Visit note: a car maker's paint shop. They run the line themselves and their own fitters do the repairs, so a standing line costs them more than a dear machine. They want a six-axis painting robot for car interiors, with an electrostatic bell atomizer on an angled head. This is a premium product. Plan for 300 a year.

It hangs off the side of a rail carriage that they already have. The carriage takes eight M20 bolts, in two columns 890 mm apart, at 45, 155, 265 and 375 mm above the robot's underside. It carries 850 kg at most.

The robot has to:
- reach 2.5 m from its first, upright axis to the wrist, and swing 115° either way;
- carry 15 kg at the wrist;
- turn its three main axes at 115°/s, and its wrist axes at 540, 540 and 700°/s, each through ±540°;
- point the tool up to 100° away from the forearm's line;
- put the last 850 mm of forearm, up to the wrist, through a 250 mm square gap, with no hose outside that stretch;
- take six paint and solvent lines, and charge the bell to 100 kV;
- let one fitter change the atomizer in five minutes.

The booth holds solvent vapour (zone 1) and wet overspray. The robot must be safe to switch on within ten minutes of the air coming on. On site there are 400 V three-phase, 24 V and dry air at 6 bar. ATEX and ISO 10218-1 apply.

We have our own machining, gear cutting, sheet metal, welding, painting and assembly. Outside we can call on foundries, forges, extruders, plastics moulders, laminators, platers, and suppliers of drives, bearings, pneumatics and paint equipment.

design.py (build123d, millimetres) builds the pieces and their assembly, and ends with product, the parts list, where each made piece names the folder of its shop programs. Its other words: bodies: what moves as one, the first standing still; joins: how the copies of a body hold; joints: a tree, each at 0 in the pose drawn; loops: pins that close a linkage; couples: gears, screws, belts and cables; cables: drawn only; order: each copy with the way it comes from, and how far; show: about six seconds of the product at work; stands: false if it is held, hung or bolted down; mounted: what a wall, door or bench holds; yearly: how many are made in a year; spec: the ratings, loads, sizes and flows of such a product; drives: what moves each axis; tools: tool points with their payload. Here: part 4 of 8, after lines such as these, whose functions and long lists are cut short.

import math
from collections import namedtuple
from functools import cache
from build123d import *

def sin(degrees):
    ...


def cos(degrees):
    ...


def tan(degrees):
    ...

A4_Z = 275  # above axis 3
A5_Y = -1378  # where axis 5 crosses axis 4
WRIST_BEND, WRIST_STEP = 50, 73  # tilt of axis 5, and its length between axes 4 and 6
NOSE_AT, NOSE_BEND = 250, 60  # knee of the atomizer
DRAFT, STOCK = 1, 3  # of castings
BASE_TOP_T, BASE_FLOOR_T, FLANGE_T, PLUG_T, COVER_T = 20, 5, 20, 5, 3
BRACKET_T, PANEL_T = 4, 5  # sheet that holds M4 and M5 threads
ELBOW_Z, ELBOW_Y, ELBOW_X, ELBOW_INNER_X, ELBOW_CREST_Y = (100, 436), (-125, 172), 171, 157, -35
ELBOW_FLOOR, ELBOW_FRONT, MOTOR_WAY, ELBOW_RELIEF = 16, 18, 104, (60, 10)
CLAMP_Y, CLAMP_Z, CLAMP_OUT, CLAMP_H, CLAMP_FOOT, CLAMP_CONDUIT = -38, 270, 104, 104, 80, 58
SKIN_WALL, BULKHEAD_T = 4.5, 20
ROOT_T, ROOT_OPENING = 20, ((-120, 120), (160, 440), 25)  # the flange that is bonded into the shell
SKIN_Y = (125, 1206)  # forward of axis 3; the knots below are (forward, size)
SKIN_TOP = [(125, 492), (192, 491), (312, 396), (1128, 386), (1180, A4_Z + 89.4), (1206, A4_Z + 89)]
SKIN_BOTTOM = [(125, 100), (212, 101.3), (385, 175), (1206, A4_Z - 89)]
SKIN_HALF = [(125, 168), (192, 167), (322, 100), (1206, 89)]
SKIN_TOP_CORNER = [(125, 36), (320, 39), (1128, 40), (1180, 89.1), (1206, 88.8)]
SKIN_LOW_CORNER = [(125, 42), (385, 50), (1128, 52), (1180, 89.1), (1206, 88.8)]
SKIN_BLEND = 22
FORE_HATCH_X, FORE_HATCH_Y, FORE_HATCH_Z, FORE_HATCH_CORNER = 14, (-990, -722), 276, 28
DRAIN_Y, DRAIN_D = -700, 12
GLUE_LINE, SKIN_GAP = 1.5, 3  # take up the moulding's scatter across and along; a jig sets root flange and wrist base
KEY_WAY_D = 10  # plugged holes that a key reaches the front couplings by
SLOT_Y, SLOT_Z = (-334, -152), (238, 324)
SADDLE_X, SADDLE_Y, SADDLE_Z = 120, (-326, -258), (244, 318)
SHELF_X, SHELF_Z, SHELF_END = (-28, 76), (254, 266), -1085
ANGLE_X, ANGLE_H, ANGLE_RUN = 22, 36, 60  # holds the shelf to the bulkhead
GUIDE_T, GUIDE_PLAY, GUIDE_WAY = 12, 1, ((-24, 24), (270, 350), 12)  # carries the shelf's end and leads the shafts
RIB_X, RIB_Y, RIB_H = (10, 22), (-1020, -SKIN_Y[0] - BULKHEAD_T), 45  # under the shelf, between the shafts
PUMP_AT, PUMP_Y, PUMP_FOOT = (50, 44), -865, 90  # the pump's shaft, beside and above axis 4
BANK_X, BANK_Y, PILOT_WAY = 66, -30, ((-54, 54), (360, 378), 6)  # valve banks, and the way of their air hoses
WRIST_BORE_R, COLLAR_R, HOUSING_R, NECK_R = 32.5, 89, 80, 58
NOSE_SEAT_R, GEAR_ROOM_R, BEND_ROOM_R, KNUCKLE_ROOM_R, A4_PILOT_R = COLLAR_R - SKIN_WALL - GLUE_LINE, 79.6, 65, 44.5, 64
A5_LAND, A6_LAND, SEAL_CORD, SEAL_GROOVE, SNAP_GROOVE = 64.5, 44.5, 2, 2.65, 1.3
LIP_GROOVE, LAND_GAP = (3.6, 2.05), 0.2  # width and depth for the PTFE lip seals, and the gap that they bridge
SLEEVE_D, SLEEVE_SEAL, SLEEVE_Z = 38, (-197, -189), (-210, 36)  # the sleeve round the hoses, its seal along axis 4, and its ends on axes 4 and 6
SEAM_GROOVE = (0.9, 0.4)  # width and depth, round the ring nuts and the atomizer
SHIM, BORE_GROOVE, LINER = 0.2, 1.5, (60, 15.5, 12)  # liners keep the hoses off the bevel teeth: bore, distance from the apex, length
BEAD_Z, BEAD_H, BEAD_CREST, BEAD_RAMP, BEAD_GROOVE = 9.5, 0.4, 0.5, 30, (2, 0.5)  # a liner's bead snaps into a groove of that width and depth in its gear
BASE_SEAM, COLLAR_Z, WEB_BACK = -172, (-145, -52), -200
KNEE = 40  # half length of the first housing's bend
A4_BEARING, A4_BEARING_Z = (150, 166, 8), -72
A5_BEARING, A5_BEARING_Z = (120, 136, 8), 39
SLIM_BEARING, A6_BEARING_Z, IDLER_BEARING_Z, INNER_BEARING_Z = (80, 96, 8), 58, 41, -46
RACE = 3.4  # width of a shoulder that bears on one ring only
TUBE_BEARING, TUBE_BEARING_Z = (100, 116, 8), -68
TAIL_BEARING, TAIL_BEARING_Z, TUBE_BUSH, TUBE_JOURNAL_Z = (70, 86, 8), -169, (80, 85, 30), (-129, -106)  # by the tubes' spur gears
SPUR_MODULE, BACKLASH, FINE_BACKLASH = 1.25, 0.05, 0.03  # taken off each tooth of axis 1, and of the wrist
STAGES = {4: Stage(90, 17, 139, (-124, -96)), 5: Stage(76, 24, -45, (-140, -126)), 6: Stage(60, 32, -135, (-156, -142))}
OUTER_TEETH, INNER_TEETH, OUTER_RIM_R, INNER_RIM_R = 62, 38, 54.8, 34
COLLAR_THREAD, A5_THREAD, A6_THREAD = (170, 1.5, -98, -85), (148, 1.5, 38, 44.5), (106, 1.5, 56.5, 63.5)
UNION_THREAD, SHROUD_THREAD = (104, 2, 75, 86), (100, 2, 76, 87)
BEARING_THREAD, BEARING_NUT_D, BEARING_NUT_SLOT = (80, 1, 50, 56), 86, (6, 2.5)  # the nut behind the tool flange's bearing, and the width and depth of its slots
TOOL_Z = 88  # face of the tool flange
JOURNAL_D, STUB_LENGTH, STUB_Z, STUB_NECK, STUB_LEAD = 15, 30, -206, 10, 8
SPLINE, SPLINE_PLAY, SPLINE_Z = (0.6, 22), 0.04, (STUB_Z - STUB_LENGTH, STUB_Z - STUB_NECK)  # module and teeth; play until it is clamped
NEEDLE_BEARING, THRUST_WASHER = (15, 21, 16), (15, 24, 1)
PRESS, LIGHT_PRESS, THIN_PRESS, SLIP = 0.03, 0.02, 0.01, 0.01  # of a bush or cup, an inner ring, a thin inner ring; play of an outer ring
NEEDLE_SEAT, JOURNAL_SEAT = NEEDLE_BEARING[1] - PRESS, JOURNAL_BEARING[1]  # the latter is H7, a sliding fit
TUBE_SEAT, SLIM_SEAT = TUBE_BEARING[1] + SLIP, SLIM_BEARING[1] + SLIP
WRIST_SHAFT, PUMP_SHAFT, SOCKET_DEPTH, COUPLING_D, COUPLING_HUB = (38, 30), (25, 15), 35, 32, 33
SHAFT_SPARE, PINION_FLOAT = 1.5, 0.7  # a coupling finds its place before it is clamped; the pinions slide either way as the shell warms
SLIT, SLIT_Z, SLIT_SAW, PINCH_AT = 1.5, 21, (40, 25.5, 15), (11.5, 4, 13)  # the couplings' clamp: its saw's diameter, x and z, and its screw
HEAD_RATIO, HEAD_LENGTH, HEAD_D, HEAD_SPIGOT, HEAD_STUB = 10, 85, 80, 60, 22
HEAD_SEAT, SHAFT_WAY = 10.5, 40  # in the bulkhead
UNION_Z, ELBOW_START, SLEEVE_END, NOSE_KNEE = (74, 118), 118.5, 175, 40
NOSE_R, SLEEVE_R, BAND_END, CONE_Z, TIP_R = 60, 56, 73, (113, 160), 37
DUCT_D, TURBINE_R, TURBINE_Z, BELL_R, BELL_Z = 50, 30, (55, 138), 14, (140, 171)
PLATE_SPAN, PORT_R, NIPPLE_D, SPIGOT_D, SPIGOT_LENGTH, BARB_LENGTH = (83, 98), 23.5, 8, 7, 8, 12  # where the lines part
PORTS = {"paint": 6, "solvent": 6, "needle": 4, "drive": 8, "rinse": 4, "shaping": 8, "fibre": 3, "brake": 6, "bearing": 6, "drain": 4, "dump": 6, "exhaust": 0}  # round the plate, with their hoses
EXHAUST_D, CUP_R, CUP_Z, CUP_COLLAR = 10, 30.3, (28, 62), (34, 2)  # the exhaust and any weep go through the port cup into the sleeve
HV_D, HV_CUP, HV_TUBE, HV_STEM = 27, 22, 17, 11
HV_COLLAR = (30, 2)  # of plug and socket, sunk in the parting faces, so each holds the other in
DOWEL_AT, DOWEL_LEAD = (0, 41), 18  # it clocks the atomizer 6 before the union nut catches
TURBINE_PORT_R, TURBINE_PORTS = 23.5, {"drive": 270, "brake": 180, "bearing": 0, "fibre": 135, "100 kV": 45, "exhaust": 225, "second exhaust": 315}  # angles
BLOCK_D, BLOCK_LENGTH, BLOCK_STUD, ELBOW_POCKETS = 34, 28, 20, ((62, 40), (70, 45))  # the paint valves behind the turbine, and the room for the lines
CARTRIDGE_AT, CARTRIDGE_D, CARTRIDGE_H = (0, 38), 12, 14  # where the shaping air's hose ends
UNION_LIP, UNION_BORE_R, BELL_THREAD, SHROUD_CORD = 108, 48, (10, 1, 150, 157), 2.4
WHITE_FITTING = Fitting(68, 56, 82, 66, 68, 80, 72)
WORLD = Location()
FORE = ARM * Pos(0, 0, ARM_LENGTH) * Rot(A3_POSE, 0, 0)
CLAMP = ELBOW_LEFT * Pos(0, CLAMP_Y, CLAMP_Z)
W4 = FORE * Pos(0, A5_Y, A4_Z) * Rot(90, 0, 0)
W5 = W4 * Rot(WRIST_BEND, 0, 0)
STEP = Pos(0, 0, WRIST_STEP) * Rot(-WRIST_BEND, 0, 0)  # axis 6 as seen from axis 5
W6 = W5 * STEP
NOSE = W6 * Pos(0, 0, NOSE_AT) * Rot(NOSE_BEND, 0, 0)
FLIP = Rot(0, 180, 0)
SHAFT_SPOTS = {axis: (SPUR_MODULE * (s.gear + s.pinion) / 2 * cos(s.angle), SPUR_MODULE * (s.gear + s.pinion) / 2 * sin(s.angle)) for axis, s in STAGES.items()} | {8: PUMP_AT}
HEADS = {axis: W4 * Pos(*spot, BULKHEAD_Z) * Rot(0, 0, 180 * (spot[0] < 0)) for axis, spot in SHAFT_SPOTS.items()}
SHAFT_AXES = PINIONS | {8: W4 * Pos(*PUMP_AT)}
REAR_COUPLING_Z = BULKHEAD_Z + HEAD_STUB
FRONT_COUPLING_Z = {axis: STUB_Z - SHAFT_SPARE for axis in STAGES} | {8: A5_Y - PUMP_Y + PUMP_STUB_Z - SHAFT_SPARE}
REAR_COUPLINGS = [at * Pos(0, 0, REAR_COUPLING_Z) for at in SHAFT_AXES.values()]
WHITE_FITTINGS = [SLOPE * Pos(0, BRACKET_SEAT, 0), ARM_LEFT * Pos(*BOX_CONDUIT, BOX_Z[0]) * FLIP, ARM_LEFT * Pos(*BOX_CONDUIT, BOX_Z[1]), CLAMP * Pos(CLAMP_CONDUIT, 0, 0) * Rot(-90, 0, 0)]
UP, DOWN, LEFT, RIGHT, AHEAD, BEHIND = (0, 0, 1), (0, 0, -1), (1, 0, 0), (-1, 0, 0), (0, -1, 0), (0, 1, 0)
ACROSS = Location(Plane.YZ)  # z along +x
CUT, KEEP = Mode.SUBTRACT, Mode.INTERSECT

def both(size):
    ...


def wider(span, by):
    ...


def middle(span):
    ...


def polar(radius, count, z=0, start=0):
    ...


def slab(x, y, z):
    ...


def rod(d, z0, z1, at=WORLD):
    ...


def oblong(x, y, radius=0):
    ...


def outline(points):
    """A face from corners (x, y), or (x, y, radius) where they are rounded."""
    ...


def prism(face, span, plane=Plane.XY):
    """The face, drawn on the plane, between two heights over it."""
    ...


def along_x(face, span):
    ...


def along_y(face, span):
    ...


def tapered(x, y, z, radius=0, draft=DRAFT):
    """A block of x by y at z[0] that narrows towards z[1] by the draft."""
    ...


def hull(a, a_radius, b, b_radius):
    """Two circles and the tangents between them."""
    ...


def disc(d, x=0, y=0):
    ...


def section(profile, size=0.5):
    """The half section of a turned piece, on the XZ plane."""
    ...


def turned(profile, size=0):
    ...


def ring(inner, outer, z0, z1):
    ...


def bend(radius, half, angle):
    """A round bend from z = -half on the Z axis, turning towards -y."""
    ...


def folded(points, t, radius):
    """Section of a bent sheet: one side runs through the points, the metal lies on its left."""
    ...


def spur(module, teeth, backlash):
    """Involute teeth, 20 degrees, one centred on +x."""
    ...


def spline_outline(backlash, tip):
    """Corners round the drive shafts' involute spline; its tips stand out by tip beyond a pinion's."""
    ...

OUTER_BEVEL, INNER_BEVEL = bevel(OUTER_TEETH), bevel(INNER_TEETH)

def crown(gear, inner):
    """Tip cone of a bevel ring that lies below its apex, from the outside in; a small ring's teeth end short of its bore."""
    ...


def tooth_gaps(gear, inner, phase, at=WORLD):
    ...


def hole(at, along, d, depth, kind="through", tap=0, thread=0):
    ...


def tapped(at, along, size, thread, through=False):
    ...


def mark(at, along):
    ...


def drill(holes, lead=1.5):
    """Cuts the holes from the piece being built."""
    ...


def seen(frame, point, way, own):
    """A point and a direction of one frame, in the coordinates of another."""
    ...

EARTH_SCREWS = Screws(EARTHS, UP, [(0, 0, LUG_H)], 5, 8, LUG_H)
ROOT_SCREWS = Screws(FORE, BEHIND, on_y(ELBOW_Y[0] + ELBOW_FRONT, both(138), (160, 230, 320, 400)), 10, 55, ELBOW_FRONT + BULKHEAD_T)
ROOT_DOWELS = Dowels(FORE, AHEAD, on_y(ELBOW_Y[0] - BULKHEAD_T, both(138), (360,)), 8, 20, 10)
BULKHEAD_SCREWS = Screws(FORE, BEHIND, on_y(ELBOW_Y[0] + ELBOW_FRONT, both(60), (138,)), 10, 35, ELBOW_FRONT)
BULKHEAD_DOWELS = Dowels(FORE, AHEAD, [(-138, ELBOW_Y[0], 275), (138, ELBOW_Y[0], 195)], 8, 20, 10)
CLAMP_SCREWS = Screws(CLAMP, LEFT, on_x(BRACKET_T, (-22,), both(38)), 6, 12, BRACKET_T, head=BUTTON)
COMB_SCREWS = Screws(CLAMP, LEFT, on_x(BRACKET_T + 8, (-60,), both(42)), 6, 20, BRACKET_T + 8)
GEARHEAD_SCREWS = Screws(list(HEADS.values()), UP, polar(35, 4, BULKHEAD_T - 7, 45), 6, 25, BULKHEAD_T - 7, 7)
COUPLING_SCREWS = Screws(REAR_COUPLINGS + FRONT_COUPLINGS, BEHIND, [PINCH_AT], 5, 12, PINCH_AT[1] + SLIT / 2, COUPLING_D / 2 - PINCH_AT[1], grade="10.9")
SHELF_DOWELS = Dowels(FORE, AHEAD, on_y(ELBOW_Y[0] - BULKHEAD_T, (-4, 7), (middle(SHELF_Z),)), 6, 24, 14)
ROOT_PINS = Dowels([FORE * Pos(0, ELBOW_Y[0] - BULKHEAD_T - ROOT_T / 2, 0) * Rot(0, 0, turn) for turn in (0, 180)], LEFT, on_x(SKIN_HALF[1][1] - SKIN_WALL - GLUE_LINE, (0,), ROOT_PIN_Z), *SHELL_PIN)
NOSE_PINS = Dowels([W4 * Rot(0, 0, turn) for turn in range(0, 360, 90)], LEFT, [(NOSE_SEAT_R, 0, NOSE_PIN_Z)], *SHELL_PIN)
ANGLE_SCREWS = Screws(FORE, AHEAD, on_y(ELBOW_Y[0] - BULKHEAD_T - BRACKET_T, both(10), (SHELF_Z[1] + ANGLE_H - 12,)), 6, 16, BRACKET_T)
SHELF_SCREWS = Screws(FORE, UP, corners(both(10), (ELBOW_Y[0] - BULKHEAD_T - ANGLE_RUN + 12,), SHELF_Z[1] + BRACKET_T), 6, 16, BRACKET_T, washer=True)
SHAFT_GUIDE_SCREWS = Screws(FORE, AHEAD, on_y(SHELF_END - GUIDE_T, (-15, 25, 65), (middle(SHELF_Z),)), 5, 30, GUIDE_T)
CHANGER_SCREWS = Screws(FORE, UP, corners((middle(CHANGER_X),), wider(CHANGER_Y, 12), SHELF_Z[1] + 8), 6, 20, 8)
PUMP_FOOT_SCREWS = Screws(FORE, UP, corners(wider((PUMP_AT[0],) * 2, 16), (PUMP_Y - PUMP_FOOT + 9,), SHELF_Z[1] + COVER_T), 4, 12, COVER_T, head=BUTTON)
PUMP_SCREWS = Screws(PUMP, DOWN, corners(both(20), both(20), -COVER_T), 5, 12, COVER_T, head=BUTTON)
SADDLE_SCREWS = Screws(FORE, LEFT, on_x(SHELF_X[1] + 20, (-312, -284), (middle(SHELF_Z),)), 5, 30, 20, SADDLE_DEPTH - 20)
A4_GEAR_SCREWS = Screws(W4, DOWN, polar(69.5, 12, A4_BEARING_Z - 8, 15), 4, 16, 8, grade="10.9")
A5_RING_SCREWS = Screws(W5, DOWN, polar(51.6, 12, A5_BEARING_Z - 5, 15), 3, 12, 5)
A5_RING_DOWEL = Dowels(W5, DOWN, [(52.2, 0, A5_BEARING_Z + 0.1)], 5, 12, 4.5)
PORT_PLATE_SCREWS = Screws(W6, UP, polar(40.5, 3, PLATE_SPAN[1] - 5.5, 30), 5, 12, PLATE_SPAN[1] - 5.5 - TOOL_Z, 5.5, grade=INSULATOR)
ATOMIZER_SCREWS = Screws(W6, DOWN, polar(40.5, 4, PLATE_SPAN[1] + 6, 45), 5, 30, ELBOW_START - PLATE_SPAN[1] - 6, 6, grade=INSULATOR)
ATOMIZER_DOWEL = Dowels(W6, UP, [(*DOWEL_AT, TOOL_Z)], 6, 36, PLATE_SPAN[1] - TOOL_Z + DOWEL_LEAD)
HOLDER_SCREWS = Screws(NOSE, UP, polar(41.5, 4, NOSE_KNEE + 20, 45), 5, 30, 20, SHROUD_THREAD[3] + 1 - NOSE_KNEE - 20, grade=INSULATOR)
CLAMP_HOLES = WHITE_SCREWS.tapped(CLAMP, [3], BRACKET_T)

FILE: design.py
def make_clamp_bracket():
    with BuildPart() as bracket:
        add(prism(folded([(CLAMP_OUT, 0), (0, 0), (0, -CLAMP_FOOT)], BRACKET_T, BRACKET_T), both(CLAMP_H / 2)))
        add(rod(WHITE_FITTING.bore, -BRACKET_T - 1, 1, CLAMP.inverse() * WHITE_FITTINGS[3]), mode=CUT)
        drill(CLAMP_HOLES + CLAMP_SCREWS.clear(CLAMP) + COMB_SCREWS.passing(CLAMP, 8, BRACKET_T))
    return bracket.part


COMB_Y, COMB_OUT, COMB_HALF = (-70, -50), 68, 34
PAINT_HOSES = [(23, 23, 10), (37, 23, 12), (54, 15, 16), (54, -4, 16), (52, -22, 12), (36, -22, 10)]  # x and z in the comb, diameter


COMB_HOLES = [*(hole((x, COMB_Y[1], z), AHEAD, d + 0.5, COMB_Y[1] - COMB_Y[0]) for x, z, d in PAINT_HOSES), *COMB_SCREWS.clear(CLAMP, depth=8)]


def comb_blank():
    foot, tip = BRACKET_T + 8, CLAMP_H / 2 - 2
    side = [(BRACKET_T, -tip), (foot, -tip), (foot, -COMB_HALF), (COMB_OUT, -COMB_HALF, 5), (COMB_OUT, COMB_HALF, 5), (foot, COMB_HALF), (foot, tip), (BRACKET_T, tip)]
    return along_y(outline(side), COMB_Y)


def make_hose_comb():
    with BuildPart() as comb:
        add(comb_blank())
        drill(COMB_HOLES)
    return comb.part


def make_hose_saddle():
    x, (low, high) = SHELF_X[1], SADDLE_Z
    with BuildPart() as saddle:
        add(along_y(outline([(x, low), (SADDLE_X, low, 5), (SADDLE_X, high, 20), (x, high)]), SADDLE_Y))
        add(along_y(outline([(x - 1, SHELF_Z[1] + 2), (SADDLE_X - 4, SHELF_Z[1] + 2, 5), (SADDLE_X - 4, high - 4, 16), (x - 1, high - 4)]), wider(SADDLE_Y, 1)), mode=CUT)
        drill(SADDLE_SCREWS.clear(FORE))
    return saddle.part


# ================================================================ forearm
def eased(knots, forward):
    """A size along the forearm: straight between the knots, blended over each of them."""
    slopes = [(b[1] - a[1]) / (b[0] - a[0]) for a, b in zip(knots, knots[1:])]
    size = knots[0][1] + slopes[0] * (forward - knots[0][0])
    for (at, _), before, after in zip(knots[1:], slopes, slopes[1:]):
        past = max(forward - at, -SKIN_BLEND)
        size += (after - before) * (past if past > SKIN_BLEND else (past + SKIN_BLEND) ** 2 / (4 * SKIN_BLEND))
    return size


def skin_section(forward, inset=0):
    top, bottom, half, upper, lower = (eased(knots, forward) for knots in (SKIN_TOP, SKIN_BOTTOM, SKIN_HALF, SKIN_TOP_CORNER, SKIN_LOW_CORNER))
    x, low, high = half - inset, bottom + inset, top - inset
    return outline([(-x, low, lower - inset), (x, low, lower - inset), (x, high, upper - inset), (-x, high, upper - inset)])


SKIN_STATIONS = [range(SKIN_Y[0], 422, 11), (411, 1096), range(1096, SKIN_Y[1] + 1, 11)]  # flare, taper and nose


@cache
def skin(inset):
    with BuildPart() as form:
        for stations in SKIN_STATIONS:
            loft([Plane.XZ.offset(forward) * skin_section(forward, inset) for forward in stations if forward != 422])
    return form.part


def skin_openings():
    """The hatch over the colour changer, and the slot for the hoses."""
    side = ACROSS * tapered(FORE_HATCH_Y, (FORE_HATCH_Z, 440), (FORE_HATCH_X, 260), FORE_HATCH_CORNER, -1)
    (front, rear), flare = wider(FORE_HATCH_Y, -0.5), 250 * tan(DRAFT)
    plan = outline([(FORE_HATCH_X + 0.5, rear, FORE_HATCH_CORNER), (FORE_HATCH_X + 0.5, front, FORE_HATCH_CORNER), (FORE_HATCH_X + 250, front - flare), (FORE_HATCH_X + 250, rear + flare)])
    return [side & prism(plan, (200, 500)), ACROSS * tapered(SLOT_Y, SLOT_Z, (85, 260), 12, -1)]


def shell_moulding():
    with BuildPart() as shell:
        add(skin(0))
        add(skin(SKIN_WALL), mode=CUT)
        add(skin_openings(), mode=CUT)
        add(slab(both(500), (-SKIN_Y[0] - SKIN_GAP, 0), (0, 1000)), mode=CUT)
    return shell.part


def pin_holes(pins):
    return pins.passing(FORE, SKIN_WALL + GLUE_LINE + 1.5, 2 * GLUE_LINE)


@cache
def key_ways():
    """Where the line of each front coupling's screw comes out of the skin, heading in."""
    seats = COUPLING_SCREWS.local(FORE, range(len(SHAFT_AXES), len(SHAFT_AXES) + len(STAGES)))
    return [Plane(max((point for point, _ in skin(0).find_intersection_points(Axis(at, way))), key=way.dot), z_dir=-way) for at, way in seats]


DRAIN = hole((0, DRAIN_Y, eased(SKIN_BOTTOM, -DRAIN_Y)), UP, DRAIN_D, SKIN_WALL)


def shell_holes():
    keys = [hole(way.origin - way.z_dir * 4, way.z_dir, KEY_WAY_D, SKIN_WALL + 8) for way in key_ways()]
    return pin_holes(ROOT_PINS) + pin_holes(NOSE_PINS) + keys


def make_forearm_shell():
    with BuildPart() as shell:
        add(shell_moulding())
        drill([DRAIN, *shell_holes()])
    return shell.part


def glue_bed(span, seat, pins):
    """The glue between the shell and a seat in its end, and round the pins."""
    with BuildPart() as bed:
        add(skin(SKIN_WALL) & slab(both(500), span, (0, 1000)))
        add([rod(pins.d + 2 * GLUE_LINE, -1, pins.proud, Location(Plane(at, z_dir=way))) for at, way in (seen(WORLD, *pin, FORE) for pin in pins.seats)])
        add(seat, mode=CUT)
        drill(pins.passing(FORE, SKIN_WALL + GLUE_LINE + 1.5, 0))
    return bed.part


def make_root_bond():
    start = SKIN_Y[0] + BULKHEAD_T
    return glue_bed((-start - ROOT_T, -start), along_y(root_outline(), (-start - ROOT_T, -start)), ROOT_PINS)


def make_nose_bond():
    return glue_bed((A5_Y - BASE_SEAM, A5_Y - WEB_BACK - 1), rod(2 * NOSE_SEAT_R, WEB_BACK, BASE_SEAM, FORE.inverse() * W4), NOSE_PINS)


ROOT_PIN, ROOT_SLOT = ROOT_DOWELS.slipped(FORE)  # a round hole, and a slot that points at it
ROOT_SLOT_SIZE = (both(ROOT_SLOT.d / 2 + 2), both(ROOT_SLOT.d / 2), 3.5)
ROOT_HOLES = [*ROOT_SCREWS.tapped(FORE, through=ROOT_T), *ROOT_PINS.pressed(FORE), ROOT_PIN]


def root_outline():
    return skin_section(SKIN_Y[0] + BULKHEAD_T + ROOT_T, SKIN_WALL + GLUE_LINE)


def root_blank():
    with BuildPart() as flange:
        with BuildSketch(Plane.XZ.offset(SKIN_Y[0] + BULKHEAD_T)):
            add(root_outline())
            add(oblong(*ROOT_OPENING), mode=CUT)
        extrude(amount=ROOT_T)
    return flange.part


def make_root_flange():
    with BuildPart() as flange:
        add(root_blank())
        extrude(Plane(ROOT_SLOT.at, x_dir=LEFT, z_dir=AHEAD) * oblong(*ROOT_SLOT_SIZE), ROOT_SLOT.depth, AHEAD, mode=CUT)
        drill(ROOT_HOLES)
    return flange.part


BULKHEAD_HOLES = [
    *GEARHEAD_SCREWS.clear(FORE),
    *BULKHEAD_SCREWS.tapped(FORE, through=BULKHEAD_T),
    *ROOT_SCREWS.passing(FORE, ELBOW_FRONT, BULKHEAD_T),
    *BULKHEAD_DOWELS.slipped(FORE),
    *ANGLE_SCREWS.tapped(FORE),
    *(h for dowels in (SHELF_DOWELS, ROOT_DOWELS) for h in dowels.pressed(FORE)),
]


def bulkhead_outline():
    return skin_section(SKIN_Y[0] + BULKHEAD_T, SKIN_WALL + GLUE_LINE)


def bulkhead_blank():
    with BuildPart() as bulkhead:
        with BuildSketch(Plane.XZ.offset(SKIN_Y[0])):
            add(bulkhead_outline())
            with Locations([(x, A4_Z + y) for x, y in SHAFT_SPOTS.values()]):
                Circle(SHAFT_WAY / 2, mode=CUT)
            add(oblong(*PILOT_WAY), mode=CUT)
        extrude(amount=BULKHEAD_T)
    return bulkhead.part


def make_bulkhead():
    with BuildPart() as bulkhead:
        add(bulkhead_blank())
        add([rod(HEAD_SPIGOT, 0, HEAD_SEAT, FORE.inverse() * at) for at in HEADS.values()], mode=CUT)
        drill(BULKHEAD_HOLES)
    return bulkhead.part


COUPLING_END, COUPLING_SLEEVE = COUPLING_HUB + SOCKET_DEPTH, WRIST_SHAFT[1] / 2 - 0.05
SPLINE_BORE, SPLINE_TIP = (SPLINE[0] * (SPLINE[1] / 2 + side) for side in (-1, 1))
COUPLING = [
    *[(SPLINE_BORE, 0, 2.5), (COUPLING_D / 2, 0), (COUPLING_D / 2, COUPLING_HUB), (COUPLING_SLEEVE, COUPLING_HUB), (COUPLING_SLEEVE, COUPLING_END)],
    *[(PUMP_SHAFT[0] / 2 + 0.05, COUPLING_END), (PUMP_SHAFT[0] / 2 + 0.05, COUPLING_HUB), (SPLINE_BORE, COUPLING_HUB)],
]
BROACH = spline_outline(FINE_BACKLASH - SPLINE_PLAY, 0.05)
COUPLING_HOLES = COUPLING_SCREWS.clear(REAR_COUPLINGS[0], [0], PINCH_AT[1] - 1.5) + COUPLING_SCREWS.tapped(REAR_COUPLINGS[0], [0], COUPLING_D / 2 - 2)


def make_coupling():
    with BuildPart() as coupling:
        revolve(section(COUPLING), Axis.Z)
        add(prism(outline(BROACH), (0, COUPLING_HUB)), mode=CUT)
        saw, x, z = SLIT_SAW
        add(along_y(hull((x, -saw), saw / 2, (x, z), saw / 2), both(SLIT / 2)), mode=CUT)
        add(slab((0, COUPLING_D), both(COUPLING_D), (SLIT_Z, SLIT_Z + SLIT)), mode=CUT)  # frees the jaws from the glued end
        drill(COUPLING_HOLES)
    return coupling.part


def shaft_length(axis):
    return FRONT_COUPLING_Z[axis] - REAR_COUPLING_Z - 2 * COUPLING_HUB


def make_wrist_shaft():
    with BuildPart() as shaft:
        extrude(disc(WRIST_SHAFT[0]) - disc(WRIST_SHAFT[1]), shaft_length(4))
    return shaft.part


def make_pump_shaft():
    with BuildPart() as shaft:
        extrude(disc(PUMP_SHAFT[0]) - disc(PUMP_SHAFT[1]), shaft_length(8))
    return shaft.part


SHELF_HOLES = [
    *SHELF_DOWELS.slipped(FORE),
    *(h for screws in (SADDLE_SCREWS, SHAFT_GUIDE_SCREWS) for h in screws.tapped(FORE)),
    *(h for screws in (CHANGER_SCREWS, PUMP_FOOT_SCREWS, SHELF_SCREWS) for h in screws.tapped(FORE, through=SHELF_Z[1] - SHELF_Z[0])),
]


def shelf_outline():
    return oblong(SHELF_X, (SHELF_END, ELBOW_Y[0] - BULKHEAD_T))


def make_shelf():
    with BuildPart() as shelf:
        add(prism(shelf_outline(), SHELF_Z))
        drill(SHELF_HOLES)
    return shelf.part


def make_shelf_rib():
    with BuildPart() as rib:
        extrude(Pos(0, 0, SHELF_Z[0]) * oblong(RIB_X, RIB_Y), RIB_H, DOWN)
    return rib.part


def make_shelf_angle():
    y, z = ELBOW_Y[0] - BULKHEAD_T, SHELF_Z[1]
    with BuildPart() as angle:
        add(along_x(folded([(y - ANGLE_RUN, z), (y, z), (y, z + ANGLE_H)], BRACKET_T, BRACKET_T), both(ANGLE_X)))
        drill(ANGLE_SCREWS.clear(FORE) + SHELF_SCREWS.clear(FORE))
    return angle.part


SHAFT_GUIDE_HOLES = SHAFT_GUIDE_SCREWS.clear(FORE)
SHAFT_EYES, SHAFT_EYE_D = [(SHAFT_SPOTS[axis][0], A4_Z + SHAFT_SPOTS[axis][1]) for axis in STAGES], WRIST_SHAFT[0] + 3


def shaft_guide_outline():
    return skin_section(GUIDE_T - SHELF_END, SKIN_WALL + GUIDE_PLAY)


def make_shaft_guide():
    with BuildPart() as guide:
        with BuildSketch(Plane.XZ.offset(-SHELF_END)):
            add(shaft_guide_outline())
            with Locations(SHAFT_EYES):
                Circle(SHAFT_EYE_D / 2, mode=CUT)
            add(oblong(*GUIDE_WAY), mode=CUT)
        extrude(amount=GUIDE_T)
        drill(SHAFT_GUIDE_HOLES)
    return guide.part


PUMP_W, PUMP_SPIGOT = 54, 34


def make_pump_bracket():
    x, z = PUMP_AT[0], A4_Z + PUMP_AT[1]
    with BuildPart() as bracket:
        add(along_x(folded([(PUMP_Y - PUMP_FOOT, SHELF_Z[1]), (PUMP_Y + COVER_T, SHELF_Z[1]), (PUMP_Y + COVER_T, z + PUMP_W / 2)], COVER_T, COVER_T), wider((x, x), PUMP_W / 2)))
        add(along_y(disc(PUMP_SPIGOT + 0.4, x, z), (PUMP_Y - 1, PUMP_Y + COVER_T + 1)), mode=CUT)
        drill(PUMP_SCREWS.clear(FORE) + PUMP_FOOT_SCREWS.clear(FORE))
    return bracket.part


# ================================================================ hollow wrist
def seal_groove(land, z, size=LIP_GROOVE):
    """Corners of a seal's groove in a land, going up."""
    (low, high), floor = wider((z, z), size[0] / 2), land - size[1]
    return [(land, low, 0), (floor, low), (floor, high), (land, high, 0)]


def snap_groove(seat, z):
    """Corners of a retaining ring's groove that ends at z, going up."""
    return [(seat, z - SNAP_GROOVE, 0), (seat - 1, z - SNAP_GROOVE), (seat - 1, z), (seat, z, 0)]


def bore_groove(seat, z):
    """Corners of a retaining ring's groove in a bore; it starts at z, and the corners go down."""
    return [(seat, z + BORE_GROOVE, 0), (seat + 1.2, z + BORE_GROOVE), (seat + 1.2, z), (seat, z, 0)]


def liner_groove(apex, way):
    """Corners of the groove for the bead of a liner that lies that way from its apex, going down."""
    z, floor = apex + way * (LINER[1] + BEAD_Z), WRIST_BORE_R + BEAD_GROOVE[1]
    low, high = wider((z, z), BEAD_GROOVE[0] / 2)
    return [(WRIST_BORE_R, high, 0), (floor, high), (floor, low), (WRIST_BORE_R, low, 0)]


def thread_start(thread, relief=2.5):
    """Corners of the relief before an outside thread, going up."""
    d, pitch, start, _ = thread
    return [(d / 2 - 0.8 * pitch, start - relief), (d / 2 - 0.8 * pitch, start), (d / 2, start, 0)]


def gear_blank(axis, bore):
    """Corners of a stage's gear, from its bore round to the hob's run-out."""
    stage = STAGES[axis]
    tip, root = SPUR_MODULE * (stage.gear / 2 + 1), SPUR_MODULE * (stage.gear / 2 - 1.5)
    return [(bore, stage.z[0]), *((tip, z, 0) for z in stage.z), (root, stage.z[1])], root


def tooth_spaces(teeth, z, module=SPUR_MODULE):
    return prism(disc(module * (teeth + 6)) - spur(module, teeth, FINE_BACKLASH), z)


A4_END, A5_END, A6_END = A4_BEARING_Z + A4_BEARING[2], A5_BEARING_Z + A5_BEARING[2], A6_BEARING_Z + SLIM_BEARING[2]
A4_SEAL_Z, A5_SEAL_Z, A6_SEAL_Z = A4_END + 5, A5_END + 3.6, A6_END + 3.6
IDLER_END = IDLER_BEARING_Z + SLIM_BEARING[2]
NUT_LIP, THREAD_R, SLIM_R = 6, COLLAR_THREAD[0] / 2, (SLIM_BEARING[0] + THIN_PRESS) / 2
TUBE_R, TAIL_SEAT, TAIL_R = (TUBE_BEARING[0] + THIN_PRESS) / 2, TAIL_BEARING[1] - LIGHT_PRESS, TAIL_BEARING[0] / 2 - SLIP
BUSH_SEAT_D, BUSH_JOURNAL_R = TUBE_BUSH[1] - PRESS, TUBE_BUSH[0] / 2 - 0.03
WEB_FRONT = {axis: stage.z[0] - THRUST_WASHER[2] - PINION_FLOAT for axis, stage in STAGES.items()}  # the web steps down, so each pinion's bearing is right behind its teeth
TAIL_END, WEB_STEPS = TAIL_BEARING_Z + TAIL_BEARING[2], (51, 43.2)
WRIST_BASE = [
    *[(WRIST_BORE_R, WEB_BACK, 2), (NOSE_SEAT_R, WEB_BACK, 1), (NOSE_SEAT_R, BASE_SEAM), (COLLAR_R, BASE_SEAM), (COLLAR_R, COLLAR_Z[0]), (THREAD_R, COLLAR_Z[0])],
    *[(THREAD_R, COLLAR_THREAD[2] - 3, 0), *thread_start(COLLAR_THREAD, 3), (THREAD_R, COLLAR_THREAD[3], 1), (A4_BEARING[1] / 2 - 0.03, COLLAR_THREAD[3])],
    *[(A4_BEARING[1] / 2 - 0.03, A4_BEARING_Z), (GEAR_ROOM_R, A4_BEARING_Z), (GEAR_ROOM_R, WEB_FRONT[4]), (WEB_STEPS[0], WEB_FRONT[4]), (WEB_STEPS[0], WEB_FRONT[5])],
    *[(WEB_STEPS[1], WEB_FRONT[5]), (WEB_STEPS[1], TAIL_END + BORE_GROOVE + 1), *bore_groove(TAIL_SEAT / 2, TAIL_END), (TAIL_SEAT / 2, TAIL_BEARING_Z), (TAIL_SEAT / 2 - RACE, TAIL_BEARING_Z)],
    *[(TAIL_SEAT / 2 - RACE, TAIL_BEARING_Z - 2), (WRIST_BORE_R, TAIL_BEARING_Z - 2, 1)],
]
PINION_POCKETS = [hole((*SHAFT_SPOTS[axis], WEB_FRONT[4]), DOWN, d, WEB_FRONT[4] - WEB_FRONT[axis], "flat") for axis, d in ((5, 34), (6, 44))]
MARK_ANGLE = 20  # the wrist's zero marks
WRIST_BASE_HOLES = [
    *(hole((*SHAFT_SPOTS[axis], WEB_BACK), UP, NEEDLE_SEAT, WEB_FRONT[axis] - WEB_BACK) for axis in STAGES),
    *NOSE_PINS.pressed(W4),
    *EARTH_SCREWS.tapped(W4, [6]),
    hole((COLLAR_R * cos(MARK_ANGLE), COLLAR_R * sin(MARK_ANGLE), middle((BASE_SEAM, COLLAR_Z[0]))), (-cos(MARK_ANGLE), -sin(MARK_ANGLE), 0), 5, 6, "blind"),
]


def rim_mark(frame, radius, z):
    return mark(*seen(frame * Rot(0, 0, MARK_ANGLE), (radius, 0, z), RIGHT, WORLD))


def make_wrist_base():
    with BuildPart() as base:
        revolve(section(WRIST_BASE), Axis.Z)
        drill(PINION_POCKETS + WRIST_BASE_HOLES)
    return base.part


def spanner_holes(radius, z, count, d=4, depth=1.8, start=0):
    return [hole(at, (-at[0], -at[1], 0), d, depth, "blind") for at in polar(radius, count, z, start)]


COLLAR = [
    *[(THREAD_R + 0.04, COLLAR_Z[0] + 0.3), (COLLAR_R, COLLAR_Z[0] + 0.3), (COLLAR_R, A4_END - 2), (HOUSING_R + 2, COLLAR_Z[1]), (HOUSING_R + LAND_GAP, COLLAR_Z[1], 0), (HOUSING_R + LAND_GAP, A4_END)],
    *[(A4_BEARING[1] / 2, A4_END), (A4_BEARING[1] / 2, COLLAR_THREAD[3] + 2.5), (THREAD_R + 0.2, COLLAR_THREAD[3] + 2.5), (THREAD_R + 0.2, COLLAR_THREAD[3]), (THREAD_R, COLLAR_THREAD[3], 0)],
    *[(THREAD_R, COLLAR_THREAD[2], 0), (THREAD_R + 0.04, COLLAR_THREAD[2] - 1)],
]
COLLAR_HOLES = spanner_holes(COLLAR_R, COLLAR_Z[0] + 16, 12)

def make_collar():
    with BuildPart() as collar:
        revolve(section(COLLAR), Axis.Z)
        drill(COLLAR_HOLES)
    return collar.part


def pinion_profile(axis):
    stage, seat, washer = STAGES[axis], JOURNAL_D / 2 - 0.015, THRUST_WASHER[2]
    tip = SPUR_MODULE * (stage.pinion / 2 + 1)
    groove = WEB_BACK - washer - PINION_FLOAT  # DIN 471
    waist, (start, end) = SPLINE[0] * (SPLINE[1] / 2 - 1.3), SPLINE_Z
    stub = [(0, start - STUB_LEAD), (3, start - STUB_LEAD), (waist, start), (SPLINE_TIP, start, 0), (SPLINE_TIP, end, 0), (waist, end), (waist, STUB_Z), (seat, STUB_Z, 1)]
    journal = [(seat, groove - SNAP_GROOVE, 0), (7.15, groove - SNAP_GROOVE), (7.15, groove), (seat, groove, 0), (seat, stage.z[0])]
    return [*stub, *journal, *((tip, z, 0) for z in stage.z), (0, stage.z[1])]


def wrist_pinion(axis):
    with BuildPart() as pinion:
        revolve(section(pinion_profile(axis)), Axis.Z)
        add([tooth_spaces(STAGES[axis].pinion, STAGES[axis].z), tooth_spaces(SPLINE[1], SPLINE_Z, SPLINE[0])], mode=CUT)
    return pinion.part


def make_axis_4_pinion():
    return wrist_pinion(4)


def make_axis_5_pinion():
    return wrist_pinion(5)


def make_axis_6_pinion():
    return wrist_pinion(6)


def axis_4_gear_profile():
    bore, flange, seat = 49.5, A4_BEARING_Z - A4_GEAR_SCREWS.grip, TUBE_SEAT / 2
    blank, root = gear_blank(4, bore)
    rim, end, floor = A4_BEARING[0] / 2 + RACE, TUBE_BEARING_Z + TUBE_BEARING[2], TUBE_BEARING_Z - SHIM
    outside = [(root, flange), (rim, flange), (rim, A4_BEARING_Z), (A4_PILOT_R - 0.02, A4_BEARING_Z), (A4_PILOT_R - 0.02, end + 3)]
    return [*blank, *outside, (seat, end + 3, 0), *bore_groove(seat, end), (seat, floor), (seat - RACE, floor), (seat - RACE, A4_BEARING_Z - 2), (bore, A4_BEARING_Z - 2)]


A4_GEAR_HOLES = A4_GEAR_SCREWS.clear(W4)


def make_axis_4_gear():
    with BuildPart() as gear:
        revolve(section(axis_4_gear_profile()), Axis.Z)
        add(tooth_spaces(STAGES[4].gear, STAGES[4].z), mode=CUT)
        drill(A4_GEAR_HOLES)
    return gear.part


def axis_5_tube_profile():
    bore, seat, inner_seat, bush_end = SLIM_BEARING[0] / 2 + 1, TUBE_R, SLIM_SEAT / 2, STAGES[5].z[0] + TUBE_BUSH[2]
    blank, root = gear_blank(5, BUSH_SEAT_D / 2)
    shoulder, start, end, floor = TUBE_BEARING_Z + TUBE_BEARING[2], TUBE_BEARING_Z - 4, INNER_BEARING_Z + SLIM_BEARING[2], INNER_BEARING_Z - SHIM
    outside = [(root, start), (seat, start), *snap_groove(seat, TUBE_BEARING_Z), (seat, shoulder), (seat + RACE, shoulder), (seat + RACE, INNER_BEARING_Z - 2), (OUTER_BEVEL.tip_r, end - 1)]
    inside = [(OUTER_RIM_R, end + 3), (inner_seat, end + 3, 0), *bore_groove(inner_seat, end), (inner_seat, floor), (inner_seat - RACE, floor), (inner_seat - RACE, floor - 6), (bore, floor - 6)]
    return [*blank, *outside, *crown(OUTER_BEVEL, OUTER_RIM_R), *inside, (bore, bush_end, 0), (BUSH_SEAT_D / 2, bush_end)]


def make_axis_5_tube():
    with BuildPart() as tube:
        revolve(section(axis_5_tube_profile()), Axis.Z)
        add(tooth_spaces(STAGES[5].gear, STAGES[5].z), mode=CUT)
        add(tooth_gaps(OUTER_BEVEL, OUTER_RIM_R, 0), mode=CUT)
    return tube.part


def axis_6_tube_profile():
    (_, *teeth), root = gear_blank(6, WRIST_BORE_R)
    shoulder, start, tip = INNER_BEARING_Z + SLIM_BEARING[2], INNER_BEARING_Z - 4, INNER_BEVEL.tip_r
    tail = [(WRIST_BORE_R, TAIL_BEARING_Z), (TAIL_R, TAIL_BEARING_Z, 1), (TAIL_R, STAGES[6].z[0])]
    journal = [(root, TUBE_JOURNAL_Z[0]), *((BUSH_JOURNAL_R, z) for z in TUBE_JOURNAL_Z), (root, TUBE_JOURNAL_Z[1])]
    seat = [(root, start), (SLIM_R, start), *snap_groove(SLIM_R, INNER_BEARING_Z), (SLIM_R, shoulder), (SLIM_R + RACE, shoulder), (SLIM_R + RACE, shoulder + 5), (tip, shoulder + 5)]
    return [*tail, *teeth, *journal, *seat, *crown(INNER_BEVEL, WRIST_BORE_R), *liner_groove(0, -1)]


def make_axis_6_tube():
    with BuildPart() as tube:
        revolve(section(axis_6_tube_profile()), Axis.Z)
        add(tooth_spaces(STAGES[6].gear, STAGES[6].z), mode=CUT)
        add(tooth_gaps(INNER_BEVEL, WRIST_BORE_R, 0), mode=CUT)
    return tube.part


def hanging(gear, inner):
    """Tip cone of a bevel ring that lies above its apex, from the inside out."""
    return [(r, -z) for r, z in crown(gear, inner)[::-1]]


A5_RING_WEB, A5_RING_BORE = A5_BEARING_Z - A5_RING_SCREWS.grip, SLIM_BEARING[1] / 2 - RACE
A5_SPIGOT_R, A5_SPIGOT_END = SLIM_BEARING[1] / 2 - 0.01, IDLER_BEARING_Z - 0.15  # centres the ring, and keeps the idler's bearing in
A5_RING = [
    *[(A5_RING_BORE, A5_RING_WEB), (OUTER_RIM_R, A5_RING_WEB), *hanging(OUTER_BEVEL, OUTER_RIM_R), (OUTER_BEVEL.tip_r, A5_BEARING_Z)],
    *[(A5_SPIGOT_R, A5_BEARING_Z), (A5_SPIGOT_R, A5_SPIGOT_END), (A5_RING_BORE, A5_SPIGOT_END)],
]
A5_RING_HOLES = A5_RING_SCREWS.clear(W5) + A5_RING_DOWEL.passing(W5, A5_RING_SCREWS.grip + 0.1)


def make_axis_5_ring():
    with BuildPart() as gear:
        revolve(section(A5_RING), Axis.Z)
        add(tooth_gaps(OUTER_BEVEL, OUTER_RIM_R, 0.5, FLIP), mode=CUT)
        drill(A5_RING_HOLES)
    return gear.part


IDLER = [
    *[*hanging(INNER_BEVEL, WRIST_BORE_R), (INNER_BEVEL.tip_r, IDLER_BEARING_Z - 4), (SLIM_R, IDLER_BEARING_Z - 4), *snap_groove(SLIM_R, IDLER_BEARING_Z), (SLIM_R, IDLER_END)],
    *[(SLIM_R + RACE, IDLER_END), (SLIM_R + RACE, IDLER_END + 1.5), (INNER_BEVEL.tip_r, IDLER_END + 1.5), *((r, WRIST_STEP + z) for r, z in crown(INNER_BEVEL, WRIST_BORE_R))],
    *[*liner_groove(WRIST_STEP, -1), *liner_groove(0, 1)],
]
LINER_R, BEAD_R, BEAD_TOP = WRIST_BORE_R + 0.04, WRIST_BORE_R + BEAD_H, wider((BEAD_Z, BEAD_Z), BEAD_CREST / 2)
BEAD_FOOT = wider(BEAD_TOP, (BEAD_R - LINER_R) / tan(BEAD_RAMP))
BEAD = [(LINER_R, BEAD_FOOT[0]), *((BEAD_R, z) for z in BEAD_TOP), (LINER_R, BEAD_FOOT[1])]
LINER_PROFILE = [(LINER[0] / 2, 0, 1.5), (LINER_R, 0, 0.3), *BEAD, (LINER_R, LINER[2], 0.3), (LINER[0] / 2, LINER[2], 1.5)]


def make_wrist_liner():
    with BuildPart() as liner:
        revolve(section(LINER_PROFILE), Axis.Z)
    return liner.part


def make_idler():
    with BuildPart() as idler:
        revolve(section(IDLER), Axis.Z)
        add(tooth_gaps(INNER_BEVEL, WRIST_BORE_R, 0.5, FLIP) + tooth_gaps(INNER_BEVEL, WRIST_BORE_R, 0, Pos(0, 0, WRIST_STEP)), mode=CUT)
    return idler.part


BEARING_NUT_R, BEARING_NUT_Z = BEARING_THREAD[0] / 2, (BEARING_THREAD[2], A6_BEARING_Z)
RELIEF_R, RELIEF_END = BEARING_NUT_R - 0.8 * BEARING_THREAD[1], A6_BEARING_Z + 0.5  # it ends under the bearing, so the nut meets the ring and not the seat
TOOL_FLANGE = [
    *[*hanging(INNER_BEVEL, WRIST_BORE_R), (INNER_BEVEL.tip_r, BEARING_THREAD[2]), (BEARING_NUT_R, BEARING_THREAD[2]), (BEARING_NUT_R, BEARING_THREAD[3], 0)],
    *[(RELIEF_R, BEARING_THREAD[3]), (RELIEF_R, RELIEF_END), (SLIM_R, RELIEF_END, 0), (SLIM_R, A6_END)],
    *[(SLIM_R + RACE, A6_END), (SLIM_R + RACE, A6_END + 0.5), (A6_LAND, A6_END + 0.5), *seal_groove(A6_LAND, A6_SEAL_Z), (A6_LAND, UNION_THREAD[2])],
    *[(UNION_THREAD[0] / 2, UNION_THREAD[2], 1), (UNION_THREAD[0] / 2, TOOL_Z, 2), (CUP_COLLAR[0] + 0.1, TOOL_Z, 0.3), (CUP_COLLAR[0] + 0.1, TOOL_Z - CUP_COLLAR[1]), (WRIST_BORE_R, TOOL_Z - CUP_COLLAR[1], 0.3)],
    *liner_groove(0, 1),
]
TOOL_FLANGE_HOLES = ATOMIZER_DOWEL.pressed(W6) + PORT_PLATE_SCREWS.tapped(W6)


def make_tool_flange():
    with BuildPart() as flange:
        revolve(section(TOOL_FLANGE), Axis.Z)
        add(tooth_gaps(INNER_BEVEL, WRIST_BORE_R, 0.5, FLIP), mode=CUT)
        drill(TOOL_FLANGE_HOLES)
    return flange.part


# Drawn up with 65 N m on thread lock, it clamps the inner ring that the payload hangs on against the flange's shoulder.
BEARING_NUT = ring(BEARING_NUT_R, BEARING_NUT_D / 2, *BEARING_NUT_Z)
BEARING_NUT_THREAD = (*BEARING_THREAD[:3], A6_BEARING_Z - 0.5)


def make_bearing_nut():
    width, depth = BEARING_NUT_SLOT
    with BuildPart() as nut:
        revolve(section(BEARING_NUT), Axis.Z)
        with BuildSketch(Plane.XY.offset(BEARING_NUT_Z[0])):
            Rectangle(BEARING_NUT_D + 2, width)
        extrude(amount=depth, mode=CUT)
    return nut.part


def threaded_mouth(thread, bearing, z, room, shim=0):
    """A housing's end: an outside thread for the ring nut round the seat of a bearing at z."""
    end = z + bearing[2] - 0.2
    return [(room, thread[2] - 2.5), *thread_start(thread), (thread[0] / 2, end, 1), (bearing[1] / 2, end), (bearing[1] / 2, z - shim), (room, z - shim, 0)]


TILT = Rot(WRIST_BEND, 0, 0)
A5_SHOULDER, A6_SHOULDER, KNUCKLE_START = A5_THREAD[2] - 2.5, A6_THREAD[2] - 2.5, A5_END + NUT_LIP + 0.5
BEND_HEEL = [
    *[(A4_PILOT_R, A4_BEARING_Z + 0.1), (A4_BEARING[0] / 2, A4_BEARING_Z + 0.1), (A4_BEARING[0] / 2, A4_END), (A4_BEARING[0] / 2 + RACE, A4_END), (A4_BEARING[0] / 2 + RACE, A4_END + 1)],
    *[(HOUSING_R, A4_END + 1), *seal_groove(HOUSING_R, A4_SEAL_Z), (HOUSING_R, COLLAR_Z[1] + 2), (BEND_ROOM_R, COLLAR_Z[1] + 2), (BEND_ROOM_R, A4_END + 6), (A4_PILOT_R, A4_END + 6, 0)],
]
BEND_MOUTH = threaded_mouth(A5_THREAD, A5_BEARING, A5_BEARING_Z, BEND_ROOM_R)
GREASE_WAY = Pos(-HOUSING_R, 0, -KNEE - 2) * Rot(0, -90, 0)
BEND_HOLES = [*A4_GEAR_SCREWS.tapped(W4), tapped(GREASE_WAY.position, LEFT, 10, HOUSING_R - BEND_ROOM_R, True), rim_mark(WORLD, HOUSING_R, COLLAR_Z[1] + 6), rim_mark(TILT, HOUSING_R, A5_SHOULDER - 4)]


def bent_tube(radius, start, end):
    """A round tube's bend at the wrist's first crossing, from z = start on axis 4 to z = end on axis 5."""
    return rod(2 * radius, start, -KNEE) + bend(radius, KNEE, WRIST_BEND) + rod(2 * radius, KNEE, KNEE + 40, TILT) - rod(400, end, 200, TILT)


def make_wrist_bend():
    with BuildPart() as housing:
        add(bent_tube(HOUSING_R, COLLAR_Z[1] + 2, A5_SHOULDER))
        add([turned(BEND_HEEL, 0.5), TILT * turned(threaded_mouth(A5_THREAD, A5_BEARING, A5_BEARING_Z, BEND_ROOM_R - 3), 0.5)])
        add(bent_tube(BEND_ROOM_R, COLLAR_Z[1], A5_END), mode=CUT)
        drill(BEND_HOLES)
    return housing.part


KNUCKLE_HEEL = [
    *[(SLIM_BEARING[1] / 2, A5_BEARING_Z + 0.1), (A5_BEARING[0] / 2, A5_BEARING_Z + 0.1), (A5_BEARING[0] / 2, A5_END), (A5_BEARING[0] / 2 + RACE, A5_END), (A5_BEARING[0] / 2 + RACE, A5_END + 0.5)],
    *[(A5_LAND, A5_END + 0.5), *seal_groove(A5_LAND, A5_SEAL_Z), (A5_LAND, KNUCKLE_START), (KNUCKLE_ROOM_R, KNUCKLE_START, 0), (KNUCKLE_ROOM_R, IDLER_END, 0), (SLIM_BEARING[1] / 2, IDLER_END)],
]
KNUCKLE_MOUTH = threaded_mouth(A6_THREAD, SLIM_BEARING, A6_BEARING_Z, KNUCKLE_ROOM_R, SHIM)
KNUCKLE_HOLES = [*A5_RING_SCREWS.tapped(W5), *A5_RING_DOWEL.pressed(W5), rim_mark(WORLD, HOUSING_R, KNUCKLE_START + 2), rim_mark(STEP, NECK_R - 3, A6_SHOULDER - 4)]


def knuckle_form():
    """A dome on axis 5 with the neck of axis 6 growing from its side."""
    neck = NECK_R - 3
    rim, crest = (HOUSING_R, KNUCKLE_START + 4), (neck * cos(WRIST_BEND) - 2, WRIST_STEP + neck * sin(WRIST_BEND) + 2)
    with BuildPart() as form:
        with BuildSketch(Plane.XZ):
            with BuildLine():
                Polyline(crest, (0, crest[1]), (0, KNUCKLE_START), (HOUSING_R, KNUCKLE_START), rim)
                RadiusArc(rim, crest, -100)
            make_face()
        revolve(axis=Axis.Z)
        add(rod(2 * neck, -8, A6_SHOULDER, STEP) - rod(400, -100, KNUCKLE_START))
        add(rod(400, A6_SHOULDER, 200, STEP), mode=CUT)
    return form.part


def knuckle_room(start, end):
    return [rod(2 * KNUCKLE_ROOM_R, start, WRIST_STEP), rod(2 * KNUCKLE_ROOM_R, 0, end, STEP), Pos(0, 0, WRIST_STEP) * Solid.make_sphere(KNUCKLE_ROOM_R - 0.1)]


def make_wrist_knuckle():
    with BuildPart() as housing:
        add(knuckle_form())
        for room in knuckle_room(A5_END, A6_END):
            add(room, mode=CUT)
        add([turned(KNUCKLE_HEEL, 0.5), STEP * turned(KNUCKLE_MOUTH, 0.5)])
        drill(KNUCKLE_HOLES)
    return housing.part


def ring_nut(thread, outer, lip, land):
    """Clamps a bearing's outer ring at z = lip, and runs on the seal."""
    r, start = thread[0] / 2, thread[2] - 2
    return [(r, start), (outer, start), *seal_groove(outer, lip - 2, SEAM_GROOVE), (outer, lip + NUT_LIP, 1), (land + LAND_GAP, lip + NUT_LIP), (land + LAND_GAP, lip), (r + 0.2, lip), (r + 0.2, thread[3]), (r, thread[3], 0)]


A5_NUT, A6_NUT = ring_nut(A5_THREAD, HOUSING_R, A5_END, A5_LAND), ring_nut(A6_THREAD, NECK_R, A6_END, A6_LAND)
A5_NUT_HOLES, A6_NUT_HOLES = spanner_holes(HOUSING_R, A5_END + 2, 6), spanner_holes(NECK_R, A6_END + 2, 6)


def make_axis_5_nut():
    with BuildPart() as nut:
        revolve(section(A5_NUT), Axis.Z)
        drill(A5_NUT_HOLES)
    return nut.part


def make_axis_6_nut():
    with BuildPart() as nut:
        revolve(section(A6_NUT), Axis.Z)
        drill(A6_NUT_HOLES)
    return nut.part


# ================================================================ atomizer
UNION_R, SHROUD_R = UNION_THREAD[0] / 2, SHROUD_THREAD[0] / 2
UNION_NUT = [(UNION_R, UNION_Z[0]), (NOSE_R, UNION_Z[0], 1), (NOSE_R, UNION_Z[1], 2), (UNION_BORE_R, UNION_Z[1]), (UNION_BORE_R, UNION_LIP), (UNION_R + 0.2, UNION_LIP), (UNION_R + 0.2, TOOL_Z + 15), (UNION_R, TOOL_Z + 15, 0)]
UNION_NUT_HOLES = spanner_holes(NOSE_R, middle(UNION_Z), 2, 6, 4, 5)
PORT_SPOTS = {name: at[:2] for name, at in zip(PORTS, polar(PORT_R, len(PORTS)))}
TURBINE_SPOTS = {name: (TURBINE_PORT_R * cos(angle), TURBINE_PORT_R * sin(angle)) for name, angle in TURBINE_PORTS.items()}


def collar_seat(way):
    """Corners of the recess for a high-voltage collar, from the bore out to the parting face."""
    r, floor = HV_COLLAR[0] / 2 + 0.1, PLATE_SPAN[1] + way * HV_COLLAR[1]
    return [(HV_D / 2, floor, 0.3), (r, floor), (r, PLATE_SPAN[1], 0.3)]


PORT_PLATE = [(HV_D / 2, PLATE_SPAN[0]), (CUP_R + 0.04, PLATE_SPAN[0]), (CUP_R + 0.04, TOOL_Z), (UNION_R - 1.3, TOOL_Z), (UNION_R - 1.3, PLATE_SPAN[1]), *collar_seat(-1)[::-1]]
PORT_PLATE_HOLES = [*PORT_PLATE_SCREWS.clear(W6), *ATOMIZER_DOWEL.passing(W6, PLATE_SPAN[1] - TOOL_Z), *(hole((*at, PLATE_SPAN[1]), DOWN, NIPPLE_D if PORTS[name] else EXHAUST_D, PLATE_SPAN[1] - PLATE_SPAN[0]) for name, at in PORT_SPOTS.items())]
CUP_NECK_R, CUP_SKIN_R = SLEEVE_D / 2 + 0.05, WRIST_BORE_R - 0.1  # the sleeve's cuff is welded into the neck
PORT_CUP = [
    *[(CUP_NECK_R, CUP_Z[0]), (CUP_NECK_R + 3, CUP_Z[0]), (CUP_NECK_R + 3, SLEEVE_Z[1] - 1), (CUP_SKIN_R, CUP_Z[1] - 1), (CUP_SKIN_R, TOOL_Z - CUP_COLLAR[1])],
    *[(CUP_COLLAR[0], TOOL_Z - CUP_COLLAR[1], 0), (CUP_COLLAR[0], TOOL_Z, 0), (CUP_R, TOOL_Z), (CUP_R, CUP_Z[1]), (CUP_NECK_R, SLEEVE_Z[1])],
]
ATOMIZER_BASE = [*collar_seat(1), (UNION_R - 1.3, PLATE_SPAN[1]), (UNION_R - 1.3, UNION_LIP), (UNION_BORE_R - 0.2, UNION_LIP), (UNION_BORE_R - 0.2, ELBOW_START), (HV_D / 2, ELBOW_START)]
ATOMIZER_BASE_HOLES = [*ATOMIZER_SCREWS.clear(W6), hole((*DOWEL_AT, PLATE_SPAN[1]), UP, ATOMIZER_DOWEL.d + 0.03, ELBOW_START - PLATE_SPAN[1])]
ATOMIZER_BASE_HOLES += [hole((*at, PLATE_SPAN[1]), UP, SPIGOT_D if PORTS[name] else EXHAUST_D, ELBOW_START - PLATE_SPAN[1]) for name, at in PORT_SPOTS.items()]
ATOMIZER_ELBOW_HOLES = [*ATOMIZER_SCREWS.tapped(W6), *HOLDER_SCREWS.tapped(W6), rim_mark(WORLD, NOSE_R - 1.5, ELBOW_START + 5)]
SLEEVE = [(NOSE_R - 1.5, ELBOW_START), (NOSE_R - 1.5, SLEEVE_END - 8), (NOSE_R, SLEEVE_END)]
DUCTS = [hole((0, 0, ELBOW_START), UP, DUCT_D, NOSE_AT + 8 - ELBOW_START, "flat"), hole(*seen(NOSE, (0, 0, NOSE_KNEE), DOWN, W6), DUCT_D - 2, NOSE_KNEE + 10, "flat")]
LINE_POCKETS = [duct._replace(d=d, depth=depth) for duct, (d, depth) in zip(DUCTS, ELBOW_POCKETS)]
HOSE_POCKET = hole(*seen(NOSE, (0, CARTRIDGE_AT[1] - 10, NOSE_KNEE), DOWN, W6), 30, NOSE_KNEE - 2, "flat")
HOLDER_END = SHROUD_THREAD[3] + 1
